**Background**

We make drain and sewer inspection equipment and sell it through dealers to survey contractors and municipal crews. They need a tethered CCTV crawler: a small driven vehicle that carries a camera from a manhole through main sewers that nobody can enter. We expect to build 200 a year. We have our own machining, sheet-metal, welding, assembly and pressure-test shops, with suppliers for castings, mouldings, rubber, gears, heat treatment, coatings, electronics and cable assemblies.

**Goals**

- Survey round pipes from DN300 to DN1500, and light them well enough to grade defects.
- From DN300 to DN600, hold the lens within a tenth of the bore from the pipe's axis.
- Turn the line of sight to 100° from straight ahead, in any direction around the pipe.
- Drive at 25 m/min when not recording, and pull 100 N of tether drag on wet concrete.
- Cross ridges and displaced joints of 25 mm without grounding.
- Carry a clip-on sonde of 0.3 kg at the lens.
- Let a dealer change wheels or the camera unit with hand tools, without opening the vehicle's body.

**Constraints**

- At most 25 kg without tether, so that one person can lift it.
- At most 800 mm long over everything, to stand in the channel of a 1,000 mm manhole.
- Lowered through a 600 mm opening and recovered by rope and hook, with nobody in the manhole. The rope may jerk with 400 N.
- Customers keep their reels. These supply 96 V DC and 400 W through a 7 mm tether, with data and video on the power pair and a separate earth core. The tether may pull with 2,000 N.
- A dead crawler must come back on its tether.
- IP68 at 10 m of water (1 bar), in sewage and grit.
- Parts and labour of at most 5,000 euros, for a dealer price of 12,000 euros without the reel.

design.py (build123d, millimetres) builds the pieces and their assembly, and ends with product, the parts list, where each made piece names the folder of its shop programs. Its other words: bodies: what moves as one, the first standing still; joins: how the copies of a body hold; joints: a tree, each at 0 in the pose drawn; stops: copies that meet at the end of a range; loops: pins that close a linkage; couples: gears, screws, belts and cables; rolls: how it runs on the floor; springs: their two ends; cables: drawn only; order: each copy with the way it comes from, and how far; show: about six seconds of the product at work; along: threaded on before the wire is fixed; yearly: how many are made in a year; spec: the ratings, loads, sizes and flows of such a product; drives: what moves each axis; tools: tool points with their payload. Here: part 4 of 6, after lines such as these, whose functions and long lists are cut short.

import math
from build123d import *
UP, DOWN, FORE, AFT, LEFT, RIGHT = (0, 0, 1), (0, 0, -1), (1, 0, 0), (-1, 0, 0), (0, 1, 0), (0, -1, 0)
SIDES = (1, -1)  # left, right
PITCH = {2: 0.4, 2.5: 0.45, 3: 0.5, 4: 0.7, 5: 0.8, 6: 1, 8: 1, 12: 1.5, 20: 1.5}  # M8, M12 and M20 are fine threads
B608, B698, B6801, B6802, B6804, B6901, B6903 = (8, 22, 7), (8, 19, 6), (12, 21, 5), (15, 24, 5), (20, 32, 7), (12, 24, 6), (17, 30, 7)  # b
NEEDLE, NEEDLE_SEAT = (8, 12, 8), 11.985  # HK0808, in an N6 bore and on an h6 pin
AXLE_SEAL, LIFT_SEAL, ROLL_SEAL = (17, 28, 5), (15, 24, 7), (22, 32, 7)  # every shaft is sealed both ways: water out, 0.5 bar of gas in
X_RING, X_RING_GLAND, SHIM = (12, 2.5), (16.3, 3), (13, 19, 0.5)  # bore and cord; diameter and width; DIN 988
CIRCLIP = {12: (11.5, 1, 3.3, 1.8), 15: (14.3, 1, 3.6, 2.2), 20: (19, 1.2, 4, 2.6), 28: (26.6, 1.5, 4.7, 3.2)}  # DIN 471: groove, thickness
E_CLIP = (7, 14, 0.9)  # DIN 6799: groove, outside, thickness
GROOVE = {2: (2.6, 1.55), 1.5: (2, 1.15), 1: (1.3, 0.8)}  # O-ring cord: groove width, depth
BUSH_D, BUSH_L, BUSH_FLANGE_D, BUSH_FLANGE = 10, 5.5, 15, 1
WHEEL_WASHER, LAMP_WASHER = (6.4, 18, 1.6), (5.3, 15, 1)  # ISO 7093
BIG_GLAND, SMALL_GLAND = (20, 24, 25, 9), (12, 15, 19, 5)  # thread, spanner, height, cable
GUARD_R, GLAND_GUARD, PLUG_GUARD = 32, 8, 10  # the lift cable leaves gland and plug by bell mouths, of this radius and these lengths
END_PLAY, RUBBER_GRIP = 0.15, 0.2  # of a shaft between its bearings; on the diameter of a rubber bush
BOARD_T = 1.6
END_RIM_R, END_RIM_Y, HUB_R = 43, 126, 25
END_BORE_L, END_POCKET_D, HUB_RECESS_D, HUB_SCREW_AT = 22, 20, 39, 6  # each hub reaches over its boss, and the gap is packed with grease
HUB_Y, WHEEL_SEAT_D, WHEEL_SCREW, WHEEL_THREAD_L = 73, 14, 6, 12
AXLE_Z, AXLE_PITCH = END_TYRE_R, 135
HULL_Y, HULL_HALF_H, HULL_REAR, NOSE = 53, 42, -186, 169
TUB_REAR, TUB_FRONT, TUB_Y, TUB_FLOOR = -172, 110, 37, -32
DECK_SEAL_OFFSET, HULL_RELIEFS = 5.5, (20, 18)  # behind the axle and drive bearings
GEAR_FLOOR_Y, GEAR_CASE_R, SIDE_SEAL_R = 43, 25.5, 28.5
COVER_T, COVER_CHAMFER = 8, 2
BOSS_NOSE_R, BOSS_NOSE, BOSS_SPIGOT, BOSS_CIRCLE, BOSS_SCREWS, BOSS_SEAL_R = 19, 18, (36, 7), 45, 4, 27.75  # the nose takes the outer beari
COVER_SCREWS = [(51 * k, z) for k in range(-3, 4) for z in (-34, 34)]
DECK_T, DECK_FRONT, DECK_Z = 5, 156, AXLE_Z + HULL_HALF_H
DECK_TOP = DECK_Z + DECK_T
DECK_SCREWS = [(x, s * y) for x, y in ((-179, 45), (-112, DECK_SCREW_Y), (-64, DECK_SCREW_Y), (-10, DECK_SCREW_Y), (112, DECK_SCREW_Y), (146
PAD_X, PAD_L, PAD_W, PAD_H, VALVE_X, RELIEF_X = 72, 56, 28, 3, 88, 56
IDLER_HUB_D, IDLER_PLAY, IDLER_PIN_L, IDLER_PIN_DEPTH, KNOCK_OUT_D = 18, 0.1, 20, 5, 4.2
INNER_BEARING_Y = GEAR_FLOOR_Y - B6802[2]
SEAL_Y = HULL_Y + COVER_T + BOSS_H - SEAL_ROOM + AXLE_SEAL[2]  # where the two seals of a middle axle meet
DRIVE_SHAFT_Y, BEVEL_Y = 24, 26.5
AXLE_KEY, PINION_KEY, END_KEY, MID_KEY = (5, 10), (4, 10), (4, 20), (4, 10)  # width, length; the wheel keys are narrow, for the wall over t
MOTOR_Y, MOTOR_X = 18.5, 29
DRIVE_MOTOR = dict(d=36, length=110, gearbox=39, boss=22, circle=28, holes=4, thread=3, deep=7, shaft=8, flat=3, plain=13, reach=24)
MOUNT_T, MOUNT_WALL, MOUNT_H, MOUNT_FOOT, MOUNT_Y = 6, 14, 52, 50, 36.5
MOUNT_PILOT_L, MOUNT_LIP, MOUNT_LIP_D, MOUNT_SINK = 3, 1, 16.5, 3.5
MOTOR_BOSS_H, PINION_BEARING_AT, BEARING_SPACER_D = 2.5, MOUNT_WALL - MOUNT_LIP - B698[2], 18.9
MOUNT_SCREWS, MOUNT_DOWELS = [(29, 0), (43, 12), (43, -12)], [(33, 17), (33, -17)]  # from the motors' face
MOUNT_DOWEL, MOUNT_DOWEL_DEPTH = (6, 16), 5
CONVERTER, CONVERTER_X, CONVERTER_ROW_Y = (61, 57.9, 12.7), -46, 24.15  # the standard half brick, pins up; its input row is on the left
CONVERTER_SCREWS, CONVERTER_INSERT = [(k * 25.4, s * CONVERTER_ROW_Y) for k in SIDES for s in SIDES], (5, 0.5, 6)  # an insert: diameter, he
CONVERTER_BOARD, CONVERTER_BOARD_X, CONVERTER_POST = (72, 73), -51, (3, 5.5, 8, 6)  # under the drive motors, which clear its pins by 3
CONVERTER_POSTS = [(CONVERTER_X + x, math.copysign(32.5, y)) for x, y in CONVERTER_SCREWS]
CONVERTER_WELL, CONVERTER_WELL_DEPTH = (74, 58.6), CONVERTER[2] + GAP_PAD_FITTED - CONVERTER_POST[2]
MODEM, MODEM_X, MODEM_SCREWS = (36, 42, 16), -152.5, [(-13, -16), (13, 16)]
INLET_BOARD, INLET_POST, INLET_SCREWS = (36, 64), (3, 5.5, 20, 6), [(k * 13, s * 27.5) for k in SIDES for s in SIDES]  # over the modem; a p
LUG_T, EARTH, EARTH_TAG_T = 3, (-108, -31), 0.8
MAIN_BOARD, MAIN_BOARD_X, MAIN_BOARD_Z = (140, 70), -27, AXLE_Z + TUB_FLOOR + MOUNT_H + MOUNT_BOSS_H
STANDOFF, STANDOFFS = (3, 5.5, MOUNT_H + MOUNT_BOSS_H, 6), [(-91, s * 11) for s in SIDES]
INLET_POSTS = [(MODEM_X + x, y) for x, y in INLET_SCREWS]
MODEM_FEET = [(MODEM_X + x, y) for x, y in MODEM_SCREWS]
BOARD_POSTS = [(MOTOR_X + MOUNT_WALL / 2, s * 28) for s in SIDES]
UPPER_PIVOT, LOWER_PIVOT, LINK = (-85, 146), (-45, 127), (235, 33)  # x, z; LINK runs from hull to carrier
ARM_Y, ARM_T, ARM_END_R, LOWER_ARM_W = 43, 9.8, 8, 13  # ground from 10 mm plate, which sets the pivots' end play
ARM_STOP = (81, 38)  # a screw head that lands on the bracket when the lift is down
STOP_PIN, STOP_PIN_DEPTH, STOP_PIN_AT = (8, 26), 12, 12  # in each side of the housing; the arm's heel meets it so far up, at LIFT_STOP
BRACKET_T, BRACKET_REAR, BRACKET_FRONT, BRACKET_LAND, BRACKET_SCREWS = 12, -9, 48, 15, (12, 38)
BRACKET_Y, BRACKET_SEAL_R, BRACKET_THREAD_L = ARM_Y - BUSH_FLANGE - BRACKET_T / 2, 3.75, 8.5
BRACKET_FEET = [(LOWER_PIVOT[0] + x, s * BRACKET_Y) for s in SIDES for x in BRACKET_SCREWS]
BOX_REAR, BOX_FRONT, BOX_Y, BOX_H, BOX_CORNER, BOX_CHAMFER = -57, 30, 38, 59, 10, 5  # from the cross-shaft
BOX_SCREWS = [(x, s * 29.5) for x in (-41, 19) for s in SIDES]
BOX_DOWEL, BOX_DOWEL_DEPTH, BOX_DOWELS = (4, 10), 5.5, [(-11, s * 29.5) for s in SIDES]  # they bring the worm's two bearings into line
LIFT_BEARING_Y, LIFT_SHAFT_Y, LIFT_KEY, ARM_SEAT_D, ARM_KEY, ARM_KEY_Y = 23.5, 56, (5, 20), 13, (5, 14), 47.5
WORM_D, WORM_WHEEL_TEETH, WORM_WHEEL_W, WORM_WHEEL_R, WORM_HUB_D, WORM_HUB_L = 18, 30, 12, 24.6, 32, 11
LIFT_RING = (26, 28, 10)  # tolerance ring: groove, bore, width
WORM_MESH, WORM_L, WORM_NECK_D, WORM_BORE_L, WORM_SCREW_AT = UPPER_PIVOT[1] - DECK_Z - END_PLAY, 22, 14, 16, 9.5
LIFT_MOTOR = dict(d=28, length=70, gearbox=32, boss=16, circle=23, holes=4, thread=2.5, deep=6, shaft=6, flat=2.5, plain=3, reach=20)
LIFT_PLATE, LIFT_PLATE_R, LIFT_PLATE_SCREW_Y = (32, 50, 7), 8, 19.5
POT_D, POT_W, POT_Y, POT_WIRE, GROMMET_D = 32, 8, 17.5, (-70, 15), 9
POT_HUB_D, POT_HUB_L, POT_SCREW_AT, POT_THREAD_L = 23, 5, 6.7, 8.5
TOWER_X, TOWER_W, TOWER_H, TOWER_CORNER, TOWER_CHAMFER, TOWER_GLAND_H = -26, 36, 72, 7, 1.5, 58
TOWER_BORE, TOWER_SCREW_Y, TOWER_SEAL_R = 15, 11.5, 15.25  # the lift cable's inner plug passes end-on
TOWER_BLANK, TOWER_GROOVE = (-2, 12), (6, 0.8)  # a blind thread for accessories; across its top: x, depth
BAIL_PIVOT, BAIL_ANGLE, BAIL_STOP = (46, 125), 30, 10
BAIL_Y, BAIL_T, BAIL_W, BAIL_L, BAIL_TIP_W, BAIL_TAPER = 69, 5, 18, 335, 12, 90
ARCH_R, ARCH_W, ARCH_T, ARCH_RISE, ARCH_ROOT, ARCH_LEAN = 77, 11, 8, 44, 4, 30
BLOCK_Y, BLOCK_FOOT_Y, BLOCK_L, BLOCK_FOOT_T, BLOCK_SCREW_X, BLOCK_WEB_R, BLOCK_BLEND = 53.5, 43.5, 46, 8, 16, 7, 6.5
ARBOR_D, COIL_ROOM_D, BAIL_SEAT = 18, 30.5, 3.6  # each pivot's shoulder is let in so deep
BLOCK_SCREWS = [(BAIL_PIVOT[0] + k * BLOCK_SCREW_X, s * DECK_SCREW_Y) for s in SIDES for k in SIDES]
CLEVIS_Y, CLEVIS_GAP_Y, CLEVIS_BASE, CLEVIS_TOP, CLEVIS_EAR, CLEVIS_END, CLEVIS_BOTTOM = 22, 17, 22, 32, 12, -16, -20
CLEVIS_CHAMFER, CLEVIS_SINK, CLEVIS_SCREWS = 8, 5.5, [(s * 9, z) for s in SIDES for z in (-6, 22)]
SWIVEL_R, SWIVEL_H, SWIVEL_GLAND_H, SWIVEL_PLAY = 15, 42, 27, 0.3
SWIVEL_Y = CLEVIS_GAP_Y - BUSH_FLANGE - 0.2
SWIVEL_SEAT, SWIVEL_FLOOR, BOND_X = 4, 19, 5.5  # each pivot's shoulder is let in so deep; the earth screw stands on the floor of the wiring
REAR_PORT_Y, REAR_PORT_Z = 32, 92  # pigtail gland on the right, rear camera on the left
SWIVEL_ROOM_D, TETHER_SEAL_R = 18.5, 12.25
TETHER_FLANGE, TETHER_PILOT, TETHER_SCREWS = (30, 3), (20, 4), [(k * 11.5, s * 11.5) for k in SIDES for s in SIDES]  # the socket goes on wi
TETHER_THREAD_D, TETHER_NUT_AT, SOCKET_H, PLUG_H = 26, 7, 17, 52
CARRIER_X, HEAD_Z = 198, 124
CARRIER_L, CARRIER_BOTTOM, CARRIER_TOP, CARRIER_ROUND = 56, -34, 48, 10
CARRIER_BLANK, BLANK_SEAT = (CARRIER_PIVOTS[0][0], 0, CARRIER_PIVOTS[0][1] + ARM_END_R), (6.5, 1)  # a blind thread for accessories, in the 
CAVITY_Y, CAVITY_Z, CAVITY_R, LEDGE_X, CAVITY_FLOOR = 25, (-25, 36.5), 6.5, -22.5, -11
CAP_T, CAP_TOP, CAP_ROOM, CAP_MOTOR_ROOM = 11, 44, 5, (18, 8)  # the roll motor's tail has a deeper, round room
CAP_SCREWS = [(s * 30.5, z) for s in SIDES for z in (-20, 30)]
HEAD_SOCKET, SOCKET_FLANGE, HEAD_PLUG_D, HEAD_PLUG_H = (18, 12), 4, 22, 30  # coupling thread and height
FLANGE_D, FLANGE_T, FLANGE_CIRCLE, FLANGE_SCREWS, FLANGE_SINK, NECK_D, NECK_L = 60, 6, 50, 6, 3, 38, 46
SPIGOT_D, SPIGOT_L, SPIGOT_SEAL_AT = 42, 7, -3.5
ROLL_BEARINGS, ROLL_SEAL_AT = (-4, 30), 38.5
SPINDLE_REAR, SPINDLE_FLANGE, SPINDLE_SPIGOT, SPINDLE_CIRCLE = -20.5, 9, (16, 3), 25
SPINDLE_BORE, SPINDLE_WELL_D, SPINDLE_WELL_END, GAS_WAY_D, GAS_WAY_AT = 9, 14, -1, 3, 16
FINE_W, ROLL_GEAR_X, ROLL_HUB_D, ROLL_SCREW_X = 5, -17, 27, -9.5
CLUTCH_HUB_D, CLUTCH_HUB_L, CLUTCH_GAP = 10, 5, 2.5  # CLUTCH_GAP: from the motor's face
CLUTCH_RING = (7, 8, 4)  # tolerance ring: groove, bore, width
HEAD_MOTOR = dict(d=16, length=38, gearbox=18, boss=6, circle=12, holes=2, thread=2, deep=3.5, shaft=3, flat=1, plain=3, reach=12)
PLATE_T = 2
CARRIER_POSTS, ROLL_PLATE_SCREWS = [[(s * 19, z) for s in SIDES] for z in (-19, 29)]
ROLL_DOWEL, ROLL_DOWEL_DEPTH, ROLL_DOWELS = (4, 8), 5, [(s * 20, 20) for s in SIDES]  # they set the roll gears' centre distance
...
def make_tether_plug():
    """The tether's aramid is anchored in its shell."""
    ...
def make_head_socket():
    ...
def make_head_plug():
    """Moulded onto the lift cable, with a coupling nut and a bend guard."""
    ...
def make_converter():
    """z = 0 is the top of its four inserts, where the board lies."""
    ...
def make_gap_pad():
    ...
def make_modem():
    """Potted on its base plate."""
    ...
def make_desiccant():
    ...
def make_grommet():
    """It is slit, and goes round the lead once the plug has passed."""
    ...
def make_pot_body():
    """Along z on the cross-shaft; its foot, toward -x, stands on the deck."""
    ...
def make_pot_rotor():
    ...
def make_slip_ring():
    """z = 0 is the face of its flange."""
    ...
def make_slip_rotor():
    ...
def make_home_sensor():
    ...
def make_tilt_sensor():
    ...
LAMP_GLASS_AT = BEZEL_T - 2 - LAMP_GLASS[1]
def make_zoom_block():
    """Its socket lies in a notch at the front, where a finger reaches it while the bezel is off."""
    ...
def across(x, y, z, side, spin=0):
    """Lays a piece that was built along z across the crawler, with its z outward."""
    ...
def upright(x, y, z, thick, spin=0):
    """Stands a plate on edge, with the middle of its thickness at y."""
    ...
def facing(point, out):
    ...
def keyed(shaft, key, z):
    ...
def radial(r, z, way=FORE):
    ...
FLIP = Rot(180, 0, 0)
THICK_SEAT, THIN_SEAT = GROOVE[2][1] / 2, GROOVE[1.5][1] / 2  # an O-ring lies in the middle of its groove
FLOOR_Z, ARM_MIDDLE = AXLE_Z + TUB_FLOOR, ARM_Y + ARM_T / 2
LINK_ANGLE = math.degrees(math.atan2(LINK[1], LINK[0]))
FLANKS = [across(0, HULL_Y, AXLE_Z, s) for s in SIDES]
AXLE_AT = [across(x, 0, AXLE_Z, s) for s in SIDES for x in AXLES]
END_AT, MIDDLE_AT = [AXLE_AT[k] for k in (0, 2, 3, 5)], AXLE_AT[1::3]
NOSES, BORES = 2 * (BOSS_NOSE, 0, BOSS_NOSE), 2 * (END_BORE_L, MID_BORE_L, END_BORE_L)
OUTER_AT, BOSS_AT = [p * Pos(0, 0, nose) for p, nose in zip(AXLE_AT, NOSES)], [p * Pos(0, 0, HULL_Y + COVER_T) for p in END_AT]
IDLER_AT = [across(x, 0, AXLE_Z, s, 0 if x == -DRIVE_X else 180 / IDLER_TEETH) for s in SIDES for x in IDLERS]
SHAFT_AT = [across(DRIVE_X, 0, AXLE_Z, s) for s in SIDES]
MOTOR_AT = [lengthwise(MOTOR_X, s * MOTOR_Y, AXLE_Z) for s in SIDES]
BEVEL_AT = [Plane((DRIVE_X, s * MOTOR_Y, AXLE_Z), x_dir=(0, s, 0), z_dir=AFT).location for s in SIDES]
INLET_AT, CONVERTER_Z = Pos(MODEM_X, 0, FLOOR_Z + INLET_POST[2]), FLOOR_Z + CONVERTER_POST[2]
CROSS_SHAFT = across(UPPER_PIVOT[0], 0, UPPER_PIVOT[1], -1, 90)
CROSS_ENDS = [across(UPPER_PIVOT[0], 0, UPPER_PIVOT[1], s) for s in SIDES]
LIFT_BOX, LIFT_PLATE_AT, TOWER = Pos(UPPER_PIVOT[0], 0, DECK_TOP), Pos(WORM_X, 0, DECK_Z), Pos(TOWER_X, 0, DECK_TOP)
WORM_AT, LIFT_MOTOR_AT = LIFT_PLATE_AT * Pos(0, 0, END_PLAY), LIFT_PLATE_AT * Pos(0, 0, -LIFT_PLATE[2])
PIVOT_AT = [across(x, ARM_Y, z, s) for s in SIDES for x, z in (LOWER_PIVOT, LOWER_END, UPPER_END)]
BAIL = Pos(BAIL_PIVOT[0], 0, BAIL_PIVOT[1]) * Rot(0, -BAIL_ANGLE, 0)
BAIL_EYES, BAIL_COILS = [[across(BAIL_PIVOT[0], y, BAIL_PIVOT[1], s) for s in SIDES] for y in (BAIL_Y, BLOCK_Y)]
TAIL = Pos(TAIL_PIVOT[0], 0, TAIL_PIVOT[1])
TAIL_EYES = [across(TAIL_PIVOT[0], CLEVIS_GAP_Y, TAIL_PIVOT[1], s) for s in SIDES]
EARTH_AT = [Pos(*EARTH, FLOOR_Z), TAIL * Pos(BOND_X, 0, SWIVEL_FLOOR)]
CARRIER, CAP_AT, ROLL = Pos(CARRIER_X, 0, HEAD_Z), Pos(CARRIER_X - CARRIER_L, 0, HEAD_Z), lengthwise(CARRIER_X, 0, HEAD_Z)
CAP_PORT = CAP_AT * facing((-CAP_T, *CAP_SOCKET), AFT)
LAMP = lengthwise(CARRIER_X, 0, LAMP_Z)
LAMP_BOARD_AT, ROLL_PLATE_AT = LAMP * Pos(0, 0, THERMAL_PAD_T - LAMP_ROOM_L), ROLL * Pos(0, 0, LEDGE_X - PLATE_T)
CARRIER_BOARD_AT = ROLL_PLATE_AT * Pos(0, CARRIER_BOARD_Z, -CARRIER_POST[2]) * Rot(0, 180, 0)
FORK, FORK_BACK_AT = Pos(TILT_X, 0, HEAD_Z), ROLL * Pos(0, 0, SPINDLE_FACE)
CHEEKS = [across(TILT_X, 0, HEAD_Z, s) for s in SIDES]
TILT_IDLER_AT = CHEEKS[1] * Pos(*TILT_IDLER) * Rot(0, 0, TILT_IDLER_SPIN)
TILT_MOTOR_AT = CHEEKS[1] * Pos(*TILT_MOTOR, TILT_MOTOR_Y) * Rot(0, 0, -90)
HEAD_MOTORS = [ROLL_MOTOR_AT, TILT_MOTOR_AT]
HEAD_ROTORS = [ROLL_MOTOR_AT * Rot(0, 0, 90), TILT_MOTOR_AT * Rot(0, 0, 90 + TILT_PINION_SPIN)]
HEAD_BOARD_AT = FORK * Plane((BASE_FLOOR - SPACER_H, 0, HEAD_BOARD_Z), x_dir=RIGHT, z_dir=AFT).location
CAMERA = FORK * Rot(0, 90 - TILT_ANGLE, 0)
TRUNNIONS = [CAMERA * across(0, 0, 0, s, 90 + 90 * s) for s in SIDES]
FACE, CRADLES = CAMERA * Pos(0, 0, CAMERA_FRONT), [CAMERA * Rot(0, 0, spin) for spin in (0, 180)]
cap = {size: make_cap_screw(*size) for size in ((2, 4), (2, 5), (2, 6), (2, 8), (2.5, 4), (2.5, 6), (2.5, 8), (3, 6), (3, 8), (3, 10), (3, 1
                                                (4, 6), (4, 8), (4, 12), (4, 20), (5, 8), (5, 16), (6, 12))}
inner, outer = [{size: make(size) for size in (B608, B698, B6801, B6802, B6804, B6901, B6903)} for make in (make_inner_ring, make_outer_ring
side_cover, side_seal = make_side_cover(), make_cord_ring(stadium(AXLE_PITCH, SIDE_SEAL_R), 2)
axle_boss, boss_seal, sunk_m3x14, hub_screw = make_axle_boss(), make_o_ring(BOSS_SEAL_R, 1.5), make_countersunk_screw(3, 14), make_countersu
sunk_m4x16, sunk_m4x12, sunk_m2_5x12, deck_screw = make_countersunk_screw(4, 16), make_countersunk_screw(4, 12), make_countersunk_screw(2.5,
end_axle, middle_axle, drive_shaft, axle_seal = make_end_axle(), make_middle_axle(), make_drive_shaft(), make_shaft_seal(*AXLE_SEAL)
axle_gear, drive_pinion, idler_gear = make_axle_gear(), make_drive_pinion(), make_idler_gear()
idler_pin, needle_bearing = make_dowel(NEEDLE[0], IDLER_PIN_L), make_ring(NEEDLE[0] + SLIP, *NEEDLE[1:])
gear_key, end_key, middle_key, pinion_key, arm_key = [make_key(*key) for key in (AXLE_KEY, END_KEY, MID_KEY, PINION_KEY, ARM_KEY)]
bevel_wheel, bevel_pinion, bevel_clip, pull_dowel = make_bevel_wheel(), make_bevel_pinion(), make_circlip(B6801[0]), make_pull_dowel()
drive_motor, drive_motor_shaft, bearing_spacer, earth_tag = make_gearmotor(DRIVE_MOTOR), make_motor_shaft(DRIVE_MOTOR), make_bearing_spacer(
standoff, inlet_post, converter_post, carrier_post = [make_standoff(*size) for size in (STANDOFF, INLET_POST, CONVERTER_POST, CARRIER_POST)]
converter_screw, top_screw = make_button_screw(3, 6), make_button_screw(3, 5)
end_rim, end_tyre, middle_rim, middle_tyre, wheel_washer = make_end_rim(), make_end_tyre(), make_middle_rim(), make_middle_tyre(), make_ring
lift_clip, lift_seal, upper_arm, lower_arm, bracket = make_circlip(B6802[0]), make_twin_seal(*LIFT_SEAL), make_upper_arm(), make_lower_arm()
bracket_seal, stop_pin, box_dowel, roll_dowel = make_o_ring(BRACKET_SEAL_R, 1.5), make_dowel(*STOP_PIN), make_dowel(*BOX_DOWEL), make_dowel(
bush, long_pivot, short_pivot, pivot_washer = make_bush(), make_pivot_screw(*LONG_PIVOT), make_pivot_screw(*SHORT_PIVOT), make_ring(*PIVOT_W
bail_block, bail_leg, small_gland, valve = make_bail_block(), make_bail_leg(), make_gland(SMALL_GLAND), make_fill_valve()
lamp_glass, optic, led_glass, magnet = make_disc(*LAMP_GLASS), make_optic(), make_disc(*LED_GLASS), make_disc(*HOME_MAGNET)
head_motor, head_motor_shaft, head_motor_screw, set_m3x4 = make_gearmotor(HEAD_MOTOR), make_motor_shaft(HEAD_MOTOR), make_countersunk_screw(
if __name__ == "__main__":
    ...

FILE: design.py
    clutch_hub, clutch_ring, head_pinion, cradle, shim = make_clutch_hub(), make_tolerance_ring(*CLUTCH_RING), make_head_pinion(), make_cradle(), make_ring(*SHIM)
    cheek_cover, cheek_seal, tilt_seal = make_cheek_cover(), make_cord_ring(grown(cheek_room(), SEAL_OFFSET), 1.5), make_x_ring()
    trunnion_seal, e_clip, spacer = make_o_ring((TRUNNION_SEAT_D - GROOVE[1][1]) / 2, 1), make_e_clip(), make_ring(3.2, 5, SPACER_H)

    assembly = Compound(children=[
        Pos(0, 0, AXLE_Z) * make_hull(),  # Hull-1
        *[p * side_cover for p in FLANKS],  # Side cover
        *[p * Pos(0, 0, THICK_SEAT) * side_seal for p in FLANKS],  # Side O-ring
        *[p * Pos(x, y, COVER_T) * sunk_m4x16 for p in FLANKS for x, y in COVER_SCREWS],  # Side screw
        *[p * axle_boss for p in BOSS_AT],  # Axle boss
        *[p * Pos(0, 0, -THIN_SEAT) * boss_seal for p in BOSS_AT],  # Boss O-ring
        *[p * Pos(x, y, -COVER_T) * FLIP * sunk_m3x14 for p in BOSS_AT for x, y in boss_screws()],  # Boss screw
        Pos(0, 0, DECK_Z) * make_deck(),  # Deck-1
        Pos(0, 0, DECK_Z - THICK_SEAT) * make_cord_ring(grown(tub_outline(), DECK_SEAL_OFFSET), 2),  # Deck O-ring-1
        *[Pos(x, y, DECK_TOP) * deck_screw for x, y in DECK_SCREWS],  # Deck screw
        *[p * valve for p in (Pos(VALVE_X, 0, DECK_TOP + PAD_H), FORK * Pos(*FORK_VALVE, FORK_HALF_H))],  # Fill valve
        Pos(RELIEF_X, 0, DECK_TOP + PAD_H) * make_screw_plug(),  # Deck plug-1

        *[p * Pos(0, 0, INNER_BEARING_Y) * end_axle for p in END_AT],  # End axle
        *[p * Pos(0, 0, INNER_BEARING_Y) * middle_axle for p in MIDDLE_AT],  # Middle axle
        *[p * Pos(0, 0, GEAR_FLOOR_Y) * axle_gear for p in AXLE_AT],  # Axle gear
        *[p * keyed(B6802[0], AXLE_KEY, GEAR_FLOOR_Y + AXLE_KEY[1] / 2) * gear_key for p in AXLE_AT],  # Gear key
        *[p * Pos(0, 0, INNER_BEARING_Y) * inner[B6802] for p in AXLE_AT],  # Hull bearing inner ring
        *[p * Pos(0, 0, INNER_BEARING_Y) * outer[B6802] for p in AXLE_AT],  # Hull bearing outer ring
        *[p * Pos(0, 0, HULL_Y) * inner[B6903] for p in OUTER_AT],  # Cover bearing inner ring
        *[p * Pos(0, 0, HULL_Y) * outer[B6903] for p in OUTER_AT],  # Cover bearing outer ring
        *[p * Pos(0, 0, SEAL_Y) * axle_seal for p in OUTER_AT],  # Water seal
        *[p * Pos(0, 0, SEAL_Y) * FLIP * axle_seal for p in OUTER_AT],  # Grease seal
        *[p * Pos(0, 0, GEAR_FLOOR_Y - IDLER_PIN_DEPTH) * idler_pin for p in IDLER_AT],  # Idler pin
        *[p * Pos(0, 0, GEAR_FLOOR_Y) * idler_gear for p in IDLER_AT],  # Idler gear
        *[p * Pos(0, 0, (GEAR_FLOOR_Y + HULL_Y - NEEDLE[2]) / 2) * needle_bearing for p in IDLER_AT],  # Needle bearing
        *[p * Pos(0, 0, DRIVE_SHAFT_Y) * drive_shaft for p in SHAFT_AT],  # Drive shaft
        *[p * Pos(0, 0, GEAR_FLOOR_Y) * drive_pinion for p in SHAFT_AT],  # Drive pinion
        *[p * keyed(B6801[0], PINION_KEY, y) * pinion_key for p in SHAFT_AT for y in (GEAR_FLOOR_Y + PINION_KEY[1] / 2, BEVEL_KEY_Y)],  # Drive key
        *[p * Pos(0, 0, y) * inner[B6801] for p in SHAFT_AT for y in (INNER_BEARING_Y, HULL_Y)],  # Drive bearing inner ring
        *[p * Pos(0, 0, y) * outer[B6801] for p in SHAFT_AT for y in (INNER_BEARING_Y, HULL_Y)],  # Drive bearing outer ring
        *[p * Pos(0, 0, MOTOR_Y) * bevel_wheel for p in SHAFT_AT],  # Bevel wheel
        *[p * Pos(0, 0, BEVEL_Y - CIRCLIP[B6801[0]][1]) * bevel_clip for p in SHAFT_AT],  # Bevel circlip
        *[p * bevel_pinion for p in BEVEL_AT],  # Bevel pinion
        *[p * Pos(0, 0, PINION_BEARING_AT) * inner[B698] for p in MOTOR_AT],  # Pinion bearing inner ring
        *[p * Pos(0, 0, PINION_BEARING_AT) * outer[B698] for p in MOTOR_AT],  # Pinion bearing outer ring
        *[p * Pos(0, 0, MOTOR_BOSS_H + END_PLAY) * bearing_spacer for p in MOTOR_AT],  # Bearing spacer
        *[p * drive_motor for p in MOTOR_AT],  # Drive motor
        *[p * Rot(0, 0, 90 - 90 * s) * drive_motor_shaft for p, s in zip(MOTOR_AT, SIDES)],  # Drive motor shaft
        *[p * Pos(x, y, MOUNT_WALL - MOUNT_SINK) * cap[3, 16] for p in MOTOR_AT for x, y in motor_holes(DRIVE_MOTOR)],  # Drive motor screw
        Pos(MOTOR_X, 0, FLOOR_Z) * make_motor_mount(),  # Motor mount-1
        *[Pos(MOTOR_X + x, y, FLOOR_Z + MOUNT_T) * cap[4, 12] for x, y in MOUNT_SCREWS],  # Mount screw
        *[Pos(MOTOR_X + x, y, FLOOR_Z - MOUNT_DOWEL_DEPTH) * pull_dowel for x, y in MOUNT_DOWELS],  # Mount dowel

        *[p * Pos(0, 0, HUB_Y) * end_rim for p in END_AT],  # End rim
        *[p * Pos(0, 0, HUB_Y) * end_tyre for p in END_AT],  # End tyre
        *[p * keyed(WHEEL_SEAT_D, END_KEY, wheel_key_y(BOSS_NOSE, END_KEY)) * end_key for p in END_AT],  # End key
        *[p * radial(HUB_R, HUB_Y + HUB_SCREW_AT) * hub_screw for p in END_AT],  # Hub screw
        *[p * Pos(0, 0, HUB_Y) * middle_rim for p in MIDDLE_AT],  # Middle rim
        *[p * Pos(0, 0, HUB_Y) * middle_tyre for p in MIDDLE_AT],  # Middle tyre
        *[p * keyed(WHEEL_SEAT_D, MID_KEY, wheel_key_y(0, MID_KEY)) * middle_key for p in MIDDLE_AT],  # Middle key
        *[p * Pos(0, 0, HUB_Y + bore) * wheel_washer for p, bore in zip(OUTER_AT, BORES)],  # Wheel washer
        *[p * Pos(0, 0, HUB_Y + bore + WHEEL_WASHER[2]) * cap[6, 12] for p, bore in zip(OUTER_AT, BORES)],  # Wheel screw

        Pos(CONVERTER_X, 0, CONVERTER_Z) * make_converter(),  # Converter-1
        Pos(CONVERTER_X, 0, FLOOR_Z - CONVERTER_WELL_DEPTH) * make_gap_pad(),  # Gap pad-1
        Pos(CONVERTER_BOARD_X, 0, CONVERTER_Z) * make_converter_board(),  # Converter board-1
        *[Pos(CONVERTER_X + x, y, CONVERTER_Z + BOARD_T) * converter_screw for x, y in CONVERTER_SCREWS],  # Converter screw
        *[Pos(x, y, FLOOR_Z) * converter_post for x, y in CONVERTER_POSTS],  # Converter post
        *[Pos(x, y, CONVERTER_Z + BOARD_T) * converter_screw for x, y in CONVERTER_POSTS],  # Converter board screw
        Pos(MODEM_X, 0, FLOOR_Z) * make_modem(),  # Modem-1
        *[Pos(x, y, FLOOR_Z + LUG_T) * cap[3, 8] for x, y in MODEM_FEET],  # Module screw
        *[p * earth_tag for p in EARTH_AT],  # Earth tag
        *[p * Pos(0, 0, EARTH_TAG_T) * cap[3, 6] for p in EARTH_AT],  # Earth screw
        *[Pos(x, y, FLOOR_Z) * inlet_post for x, y in INLET_POSTS],  # Inlet post
        INLET_AT * make_inlet_board(),  # Inlet board-1
        *[INLET_AT * Pos(x, y, BOARD_T) * cap[3, 6] for x, y in INLET_SCREWS],  # Inlet board screw
        *[Pos(x, y, FLOOR_Z) * standoff for x, y in STANDOFFS],  # Standoff
        Pos(MAIN_BOARD_X, 0, MAIN_BOARD_Z) * make_main_board(),  # Main board-1
        *[Pos(x, y, MAIN_BOARD_Z + BOARD_T) * cap[3, 6] for x, y in STANDOFFS + BOARD_POSTS],  # Main board screw
        Pos(TUB_FRONT, 0, AXLE_Z) * make_desiccant(),  # Desiccant-1
        facing((HULL_REAR, REAR_PORT_Y, REAR_PORT_Z), AFT) * make_rear_camera(),  # Rear camera-1
        *[p * small_gland for p in (facing((HULL_REAR, -REAR_PORT_Y, REAR_PORT_Z), AFT), TAIL * facing((0, -SWIVEL_Y, SWIVEL_GLAND_H), RIGHT))],  # Pigtail gland

        LIFT_BOX * make_lift_housing(),  # Lift housing-1
        LIFT_BOX * Pos(0, 0, THIN_SEAT) * make_cord_ring(box_seal_path(), 1.5),  # Lift housing O-ring-1
        *[LIFT_BOX * Pos(x, y, -DECK_T) * FLIP * cap[4, 12] for x, y in BOX_SCREWS],  # Lift housing screw
        *[LIFT_BOX * Pos(x, y, BOX_DOWEL_DEPTH - BOX_DOWEL[1]) * box_dowel for x, y in BOX_DOWELS],  # Lift housing dowel
        *[across(UPPER_PIVOT[0] + STOP_PIN_X, BOX_Y - STOP_PIN_DEPTH, UPPER_PIVOT[1] + STOP_PIN_Z, s) * stop_pin for s in SIDES],  # Lift stop pin
        CROSS_SHAFT * make_lift_shaft(),  # Lift shaft-1
        CROSS_SHAFT * make_worm_wheel(),  # Worm wheel-1
        CROSS_SHAFT * make_worm_wheel_hub(),  # Worm wheel hub-1
        CROSS_SHAFT * Pos(0, 0, -LIFT_RING[2] / 2) * make_tolerance_ring(*LIFT_RING),  # Lift clutch ring-1
        CROSS_SHAFT * Pos(0, 0, WORM_WHEEL_W / 2) * make_circlip(LIFT_RING[1]),  # Worm wheel circlip-1
        CROSS_SHAFT * keyed(B6802[0], LIFT_KEY, LIFT_KEY_AT) * make_key(*LIFT_KEY),  # Worm wheel key-1
        CROSS_SHAFT * radial(sliding_r(B6802) + 8, WORM_WHEEL_SCREW_AT, AFT) * make_set_screw(4, 8),  # Worm wheel set screw-1
        *[p * Pos(0, 0, LIFT_BEARING_Y) * inner[B6802] for p in CROSS_ENDS],  # Lift bearing inner ring
        *[p * Pos(0, 0, LIFT_BEARING_Y) * outer[B6802] for p in CROSS_ENDS],  # Lift bearing outer ring
        *[p * Pos(0, 0, LIFT_CLIP_Y) * lift_clip for p in CROSS_ENDS],  # Lift circlip
        *[p * Pos(0, 0, BOX_Y - LIFT_SEAL[2]) * lift_seal for p in CROSS_ENDS],  # Lift seal
        CROSS_SHAFT * Pos(0, 0, -POT_Y) * make_pot_body(),  # Potentiometer-1
        CROSS_SHAFT * Pos(0, 0, -POT_Y) * make_pot_rotor(),  # Potentiometer rotor-1
        CROSS_SHAFT * radial(sliding_r(B6802) + 4, POT_SCREW_AT - POT_Y, AFT) * set_m3x4,  # Potentiometer set screw-1
        LIFT_BOX * Pos(0, POT_Y, -DECK_T) * FLIP * cap[3, 12],  # Potentiometer screw-1
        Pos(*POT_WIRE, DECK_Z) * make_grommet(),  # Grommet-1

        WORM_AT * make_worm(),  # Worm-1
        WORM_AT * radial(LIFT_MOTOR["flat"] + 4, WORM_SCREW_AT) * make_set_screw(4, 4),  # Worm set screw-1
        WORM_AT * inner[B6901],  # Worm foot bearing inner ring-1
        WORM_AT * outer[B6901],  # Worm foot bearing outer ring-1
        WORM_AT * Pos(0, 0, WORM_TOP) * inner[B608],  # Worm top bearing inner ring-1
        WORM_AT * Pos(0, 0, WORM_TOP) * outer[B608],  # Worm top bearing outer ring-1
        LIFT_PLATE_AT * make_lift_plate(),  # Lift plate-1
        *[LIFT_MOTOR_AT * Pos(0, s * LIFT_PLATE_SCREW_Y) * FLIP * cap[4, 12] for s in SIDES],  # Lift plate screw
        LIFT_MOTOR_AT * make_gearmotor(LIFT_MOTOR),  # Lift motor-1
        LIFT_MOTOR_AT * make_motor_shaft(LIFT_MOTOR),  # Lift motor shaft-1
        *[LIFT_PLATE_AT * Pos(x, y) * sunk_m2_5x12 for x, y in motor_holes(LIFT_MOTOR)],  # Lift motor screw
        *[upright(UPPER_PIVOT[0], s * ARM_MIDDLE, UPPER_PIVOT[1], ARM_T) * upper_arm for s in SIDES],  # Upper arm
        *[CROSS_SHAFT * keyed(ARM_SEAT_D, ARM_KEY, -s * ARM_KEY_Y) * arm_key for s in SIDES],  # Arm key
        *[CROSS_SHAFT * keyed(ARM_SEAT_D, ARM_KEY, -s * ARM_MIDDLE) * radial(ARM_KEY[0] + 12, 0) * cap[4, 12] for s in SIDES],  # Arm screw
        *[across(UPPER_PIVOT[0] + ARM_STOP[0], ARM_Y, UPPER_PIVOT[1] + ARM_STOP[1], s) * FLIP * cap[5, 8] for s in SIDES],  # Stop screw
        *[upright(LOWER_PIVOT[0], s * ARM_MIDDLE, LOWER_PIVOT[1], ARM_T, LINK_ANGLE) * lower_arm for s in SIDES],  # Lower arm
        *[upright(LOWER_PIVOT[0], s * BRACKET_Y, LOWER_PIVOT[1], BRACKET_T) * bracket for s in SIDES],  # Lift bracket
        *[Pos(x, y, DECK_Z) * FLIP * sunk_m4x12 for x, y in BRACKET_FEET],  # Bracket screw
        *[Pos(x, y, DECK_TOP - THIN_SEAT) * bracket_seal for x, y in BRACKET_FEET],  # Bracket O-ring
        *[p * FLIP * bush for p in PIVOT_AT],  # Inner arm bush
        *[p * Pos(0, 0, ARM_T) * bush for p in PIVOT_AT],  # Outer arm bush
        *[p * Pos(0, 0, -BUSH_FLANGE) * long_pivot for p in PIVOT_AT],  # Arm pivot
        TOWER * make_cable_tower(),  # Cable tower-1
        TOWER * Pos(0, 0, THIN_SEAT) * make_o_ring(TOWER_SEAL_R, 1.5),  # Tower O-ring-1
        *[TOWER * Pos(0, s * TOWER_SCREW_Y, -DECK_T) * FLIP * cap[4, 12] for s in SIDES],  # Tower screw
        TOWER * radial(TOWER_W / 2, TOWER_GLAND_H) * make_gland(BIG_GLAND, GLAND_GUARD),  # Lift gland-1
        TOWER * Pos(*TOWER_BLANK, TOWER_H) * top_screw,  # Tower top screw-1

        *[Pos(BAIL_PIVOT[0], s * BLOCK_Y, BAIL_PIVOT[1]) * Rot(0, 0, 90 - 90 * s) * bail_block for s in SIDES],  # Bail block
        *[Pos(x, y, DECK_TOP + BLOCK_FOOT_T) * cap[4, 20] for x, y in BLOCK_SCREWS],  # Bail block screw
        *[BAIL * upright(0, s * (BAIL_Y + BAIL_T / 2), 0, BAIL_T) * bail_leg for s in SIDES],  # Bail leg
        BAIL * Pos(BAIL_L, 0, 0) * Rot(0, -ARCH_LEAN, 0) * Pos(0, 0, -ARCH_T / 2) * make_bail_arch(),  # Bail arch-1
        *[p * FLIP * bush for p in BAIL_EYES],  # Bail bush
        BAIL_COILS[0] * make_left_bail_spring(),  # Left bail spring-1
        BAIL_COILS[1] * make_right_bail_spring(),  # Right bail spring-1
        *[p * Pos(0, 0, -BUSH_FLANGE - BAIL_SEAT) * short_pivot for p in BAIL_EYES],  # Bail pivot
        TAIL * make_tail_clevis(),  # Tail clevis-1
        *[TAIL * facing((CLEVIS_BASE + CLEVIS_SINK, y, z), AFT) * cap[5, 16] for y, z in CLEVIS_SCREWS],  # Clevis screw
        TAIL * make_tail_swivel(),  # Tail swivel-1
        *[p * FLIP * bush for p in TAIL_EYES],  # Tail bush
        *[p * Pos(0, 0, CLEVIS_Y - CLEVIS_GAP_Y) * pivot_washer for p in TAIL_EYES],  # Tail washer
        *[p * Pos(0, 0, SWIVEL_Y - SWIVEL_SEAT - CLEVIS_GAP_Y) * long_pivot for p in TAIL_EYES],  # Tail pivot
        TAIL * Pos(0, 0, SWIVEL_H) * make_tether_socket(),  # Tether socket-1
        TAIL * Pos(0, 0, SWIVEL_H - THIN_SEAT) * make_o_ring(TETHER_SEAL_R, 1.5),  # Tether O-ring-1
        *[TAIL * Pos(x, y, SWIVEL_H + TETHER_FLANGE[1]) * cap[3, 10] for x, y in TETHER_SCREWS],  # Tether socket screw
        TAIL * Pos(0, 0, SWIVEL_H) * make_tether_plug(),  # Tether plug-1

        CARRIER * make_carrier(),  # Carrier-1
        CARRIER * Pos(CARRIER_BLANK) * Pos(0, 0, -BLANK_SEAT[1]) * top_screw,  # Carrier top screw-1
        CAP_AT * make_carrier_cap(),  # Carrier cap-1
        ROLL * Pos(0, 0, -CARRIER_L - THIN_SEAT) * make_cord_ring(grown(cavity_outline(), SEAL_OFFSET), 1.5),  # Cap O-ring-1
        *[CAP_AT * facing((-CAP_T, y, z), AFT) * cap[3, 20] for y, z in CAP_SCREWS],  # Cap screw
        CAP_PORT * make_head_socket(),  # Head socket-1
        CAP_PORT * make_head_plug(),  # Head plug-1
        Pos(CARRIER_X, 0, LAMP_Z) * make_lamp_housing(),  # Lamp housing-1
        CARRIER * Pos(LAMP_WIRE_X, LAMP_WIRE_Y, CARRIER_TOP - THIN_SEAT) * make_o_ring(LAMP_SEAL_R, 1.5),  # Lamp foot O-ring-1
        CARRIER * Pos(LAMP_WIRE_X, -LAMP_WIRE_Y, CARRIER_TOP - LAMP_DOWEL[1] / 2) * make_dowel(*LAMP_DOWEL),  # Lamp dowel-1
        CARRIER * Pos(LAMP_SCREW_X, 0, CARRIER_TOP + LAMP_H) * make_ring(*LAMP_WASHER),  # Lamp washer-1
        CARRIER * Pos(LAMP_SCREW_X, 0, CARRIER_TOP + LAMP_H + LAMP_WASHER[2]) * make_button_screw(5, 55),  # Lamp screw-1
        LAMP_BOARD_AT * Pos(0, 0, -THERMAL_PAD_T) * make_thermal_pad(),  # Thermal pad-1
        LAMP_BOARD_AT * make_lamp_board(),  # Lamp board-1
        *[LAMP_BOARD_AT * Pos(x, y, BOARD_T) * cap[2.5, 6] for x, y in LAMP_BOARD_SCREWS],  # Lamp board screw
        *[LAMP_BOARD_AT * Pos(s * LAMP_Y, 0, BOARD_T) * Rot(0, 0, 90 - 90 * s) * optic for s in SIDES],  # Lamp optic
        *[LAMP * Pos(s * LAMP_Y, 0, LAMP_GLASS_AT) * lamp_glass for s in SIDES],  # Lamp glass
        LAMP * make_lamp_bezel(),  # Lamp bezel-1
        LAMP * Pos(0, 0, -THIN_SEAT) * make_cord_ring(stadium(LAMP_Y, LAMP_ROOM_R + SEAL_OFFSET), 1.5),  # Lamp O-ring-1
        *[LAMP * Pos(s * BEZEL_SCREW_Y, 0, BEZEL_T - 3.3) * cap[3, 12] for s in SIDES],  # Lamp bezel screw

        ROLL * make_collar(),  # Collar-1
        ROLL * Pos(0, 0, SPIGOT_SEAL_AT) * make_o_ring(SPIGOT_D / 2 - THIN_SEAT, 1.5),  # Collar O-ring-1
        *[ROLL * Pos(x, y, FLANGE_T - FLANGE_SINK) * cap[3, 10] for x, y in on_circle(FLANGE_CIRCLE, FLANGE_SCREWS)],  # Collar screw
        *[ROLL * Pos(0, 0, z) * inner[B6804] for z in ROLL_BEARINGS],  # Roll bearing inner ring
        *[ROLL * Pos(0, 0, z) * outer[B6804] for z in ROLL_BEARINGS],  # Roll bearing outer ring
        ROLL * Pos(0, 0, ROLL_SEAL_AT) * make_twin_seal(*ROLL_SEAL),  # Roll seal-1
        ROLL * make_roll_spindle(),  # Roll spindle-1
        ROLL * Pos(0, 0, ROLL_GEAR_X) * make_roll_gear(),  # Roll gear-1
        ROLL * radial(SPINDLE_FLAT + 4, ROLL_SCREW_X) * set_m3x4,  # Roll set screw-1
        ROLL * Pos(0, 0, ROLL_GEAR_X - CIRCLIP[B6804[0]][1]) * make_circlip(B6804[0]),  # Roll circlip-1
        *[p * magnet for p in (ROLL * Pos(0, -HOME_R, ROLL_GEAR_X), TILT_IDLER_AT * Pos(HOME_R, 0, TILT_GEAR_Y))],  # Home magnet
        ROLL_PLATE_AT * make_roll_plate(),  # Roll plate-1
        *[ROLL_PLATE_AT * Pos(x, y) * FLIP * cap[4, 8] for x, y in ROLL_PLATE_SCREWS],  # Roll plate screw
        *[ROLL * Pos(x, y, LEDGE_X + ROLL_DOWEL_DEPTH) * FLIP * roll_dowel for x, y in ROLL_DOWELS],  # Roll plate dowel
        *[ROLL_PLATE_AT * Pos(x, y) * FLIP * carrier_post for x, y in CARRIER_POSTS],  # Carrier post
        CARRIER_BOARD_AT * make_carrier_board(),  # Carrier board-1
        *[CARRIER_BOARD_AT * Pos(y, z - CARRIER_BOARD_Z, BOARD_T) * cap[4, 6] for y, z in CARRIER_POSTS],  # Carrier board screw
        ROLL_PLATE_AT * Pos(0, -HOME_R) * make_home_sensor(),  # Home sensor-1
        ROLL_PLATE_AT * make_slip_ring(),  # Slip ring-1
        ROLL_PLATE_AT * make_slip_rotor(),  # Slip ring rotor-1
        ROLL * Pos(0, 0, SPINDLE_WELL_END) * make_ring(SLIP_ROTOR_D - RUBBER_GRIP, SPINDLE_BORE + RUBBER_GRIP, SLEEVE_L),  # Slip ring sleeve-1
        *[ROLL_PLATE_AT * Pos(s * SLIP_RING_SCREW_Y, 0, -2) * FLIP * cap[2, 4] for s in SIDES],  # Slip ring screw
        *[p * head_motor for p in HEAD_MOTORS],  # Head motor
        *[p * head_motor_shaft for p in HEAD_ROTORS],  # Head motor shaft
        *[p * Pos(x, y, PLATE_T) * head_motor_screw for p in HEAD_MOTORS for x, y in motor_holes(HEAD_MOTOR)],  # Head motor screw
        *[p * Pos(0, 0, CLUTCH_GAP) * clutch_hub for p in HEAD_ROTORS],  # Clutch hub
        *[p * radial(HEAD_MOTOR["flat"] + 4, CLUTCH_GAP + CLUTCH_HUB_L / 2) * set_m3x4 for p in HEAD_ROTORS],  # Clutch set screw
        *[p * Pos(0, 0, CLUTCH_GAP + CLUTCH_HUB_L) * clutch_ring for p in HEAD_ROTORS],  # Clutch ring
        *[p * Pos(0, 0, CLUTCH_GAP + CLUTCH_HUB_L) * head_pinion for p in HEAD_ROTORS],  # Head pinion

        FORK * make_fork(),  # Fork-1
        FORK_BACK_AT * make_fork_back(),  # Fork back-1
        FORK_BACK_AT * Pos(0, 0, THIN_SEAT) * make_o_ring(BACK_SEAL_R, 1.5),  # Spindle O-ring-1
        FORK_BACK_AT * Pos(0, 0, BACK_T - THIN_SEAT) * make_cord_ring(grown(base_room(), SEAL_OFFSET), 1.5),  # Fork O-ring-1
        *[FORK_BACK_AT * Pos(x, y, BACK_T) * cap[3, 10] for x, y in on_circle(SPINDLE_CIRCLE, 4, 45)],  # Spindle screw
        *[FORK_BACK_AT * Pos(x, y) * FLIP * cap[3, 10] for x, y in BACK_SCREWS],  # Fork screw
        FORK * Pos(*FORK_PLUG, FORK_HALF_H) * make_screw_plug(),  # Fork plug-1
        FORK * Pos(*FORK_BLANK, FORK_HALF_H) * cap[2.5, 4],  # Blanking screw-1
        *[p * Pos(0, 0, FORK_Y) * cheek_cover for p in CHEEKS],  # Cheek cover
        *[p * Pos(0, 0, FORK_Y - THIN_SEAT) * cheek_seal for p in CHEEKS],  # Cheek O-ring
        *[p * Pos(x, y, FORK_Y + CHEEK_COVER_T - 2.7) * cap[2.5, 8] for p in CHEEKS for x, y in CHEEK_SCREWS],  # Cheek screw
        *[p * Pos(0, 0, TILT_BEARING_Y) * inner[B6801] for p in CHEEKS],  # Tilt bearing inner ring
        *[p * Pos(0, 0, TILT_BEARING_Y) * outer[B6801] for p in CHEEKS],  # Tilt bearing outer ring
        *[p * Pos(0, 0, SHIM_Y - X_RING_GLAND[1] / 2) * tilt_seal for p in CHEEKS],  # Tilt seal
        *[p * Pos(0, 0, SHIM_Y) * shim for p in CHEEKS],  # Tilt shim
        TILT_MOTOR_AT * make_tilt_plate(),  # Tilt plate-1
        *[TILT_MOTOR_AT * Pos(k * TILT_PLATE_SCREW, 0, PLATE_T) * cap[2, 6] for k in SIDES],  # Tilt plate screw
        TILT_IDLER_AT * Pos(0, 0, FORK_Y - TILT_PIN[1]) * make_dowel(*TILT_PIN),  # Tilt pin-1
        TILT_IDLER_AT * Pos(0, 0, TILT_GEAR_Y) * make_tilt_idler(),  # Tilt idler-1
        CHEEKS[1] * Pos(*TILT_SENSOR_AT, CHEEK_FLOOR_Y - SENSOR_CHANNEL[1]) * make_tilt_sensor(),  # Tilt sensor-1
        HEAD_BOARD_AT * make_head_board(),  # Head board-1
        *[HEAD_BOARD_AT * Pos(s * HEAD_BOARD_SCREW_Y, 0, -SPACER_H) * spacer for s in SIDES],  # Board spacer
        *[HEAD_BOARD_AT * Pos(s * HEAD_BOARD_SCREW_Y, 0, BOARD_T) * cap[3, 8] for s in SIDES],  # Head board screw

        CAMERA * make_camera_housing(),  # Camera housing-1
        TRUNNIONS[0] * make_wire_trunnion(),  # Wire trunnion-1
        TRUNNIONS[1] * make_gear_trunnion(),  # Gear trunnion-1
        TRUNNIONS[1] * Pos(0, TILT_STOP_R, TILT_GEAR_Y) * make_dowel(*TILT_STOP),  # Tilt stop pin-1
        *[p * Pos(0, 0, TRUNNION_SEAL_Y) * trunnion_seal for p in TRUNNIONS],  # Trunnion O-ring
        *[p * Pos(0, 0, CAMERA_ROOM[1] / 2 - E_CLIP[2]) * e_clip for p in TRUNNIONS],  # Trunnion clip
        *[p * cradle for p in CRADLES],  # Cradle
        *[p * Pos(x, y, RING_FLOOR + CRADLE_T) * cap[2, 5] for p in CRADLES for x, y in CRADLE_SCREWS],  # Cradle screw
        CAMERA * make_zoom_block(),  # Zoom block-1
        *[p * radial(ZOOM[0] / 2 + CRADLE_T, z, AFT) * cap[2, 4] for p in CRADLES for z in ZOOM_SCREWS],  # Zoom screw
        FACE * make_camera_bezel(),  # Camera bezel-1
        FACE * Pos(0, 0, -GROOVE[1][1] / 2) * make_cord_ring(face_seal_path(), 1),  # Camera O-ring-1
        *[FACE * Pos(x, y, FACE_T - 1.8) * cap[2, 8] for x, y in FACE_SCREWS],  # Camera bezel screw
        FACE * Pos(0, 0, 1) * make_disc(*WINDOW_GLASS),  # Camera window-1
        *[FACE * Pos(x, y, FACE_T - LED_GLASS_DEPTH) * led_glass for x, y in RING_LEDS],  # LED window
        FACE * Pos(0, 0, -RING_BOARD_T) * make_ring_board(),  # Ring board-1
        *[FACE * Pos(k * RING_SCREW_X, 0, -RING_BOARD_T) * FLIP * cap[2, 4] for k in SIDES],  # Ring board screw
    ])


# ================================================================ product
def one(name, *numbers):
    return [f"{name}-{n}" for n in numbers or (1,)]


def first(name, count):
    return one(name, *range(1, count + 1))


def flank(name, count, side):
    """The copies on one side; the left ones come first."""
    return first(name, 2 * count)[:count] if side > 0 else first(name, 2 * count)[count:]


def rings(name, *numbers):
    return one(f"{name} outer ring", *numbers) + one(f"{name} inner ring", *numbers)


def put(copies, way=None, travel=20):
    step = {"put": [copies] if isinstance(copies, str) else copies}
    return {**step, "from": list(way), "travel": travel} if way else step


def group(name, *steps):
    return {"group": name, "steps": list(steps)}


def way(place, *direction):
    return [round(v, 4) for v in (place * Pos(*direction)).position - place.position]


def made(name, material, finish, **more):
    return {name: {"folder": name.lower().replace(" ", "_"), "material": material, "finish": finish, **more}}


def bought(names, what, material=None, finish=None, **more):
    looks = {key: value for key, value in (("material", material), ("finish", finish)) if value}
    return {name: {"bought": what, **looks, **more} for name in names.split(", ")}


def ball_bearing(name, number):
    return bought(f"{name} inner ring, {name} outer ring", f"BEARING {number}")


def thread(male, d, start, end):
    return {"male": male, "d": d, "pitch": PITCH[d], "from": list(start), "to": list(end)}


def stud(d, length):
    return [thread(True, d, (0, 0, 0), (0, 0, -length))]


def gearmotor(name, what, motor, grams):
    holes = [thread(False, motor["thread"], (x, y, 0), (x, y, -motor["deep"])) for x, y in motor_holes(motor)]
    return {**bought(name, what, "steel", "zinc steel", grams=grams, threads=holes), **bought(f"{name} shaft", what, "steel", "bright steel")}


ALUMINIUM, STAINLESS, STEEL, BRASS, BRONZE, RUBBER = "aluminium 6061-T6", "stainless steel 304", "steel C45", "brass C360", "phosphor bronze", "rubber NR"
RED, BLACK, GREY, CLEAR = "#c4263c anodised aluminium", "#1b1c21 anodised aluminium", "#77787a anodised aluminium", "anodised aluminium"
A2, NITRILE, BLUE = "stainless steel", "rubber NBR", "#1c9fd6 plastic"
HEAD_COUPLING = {"d": HEAD_SOCKET[0], "pitch": 1, "from": [0, 0, SOCKET_FLANGE + 1], "to": [0, 0, HEAD_SOCKET[1]]}
TETHER_COUPLING = {"d": TETHER_THREAD_D, "pitch": 1.5, "from": [0, 0, TETHER_NUT_AT], "to": [0, 0, SOCKET_H]}

PIECES = {}
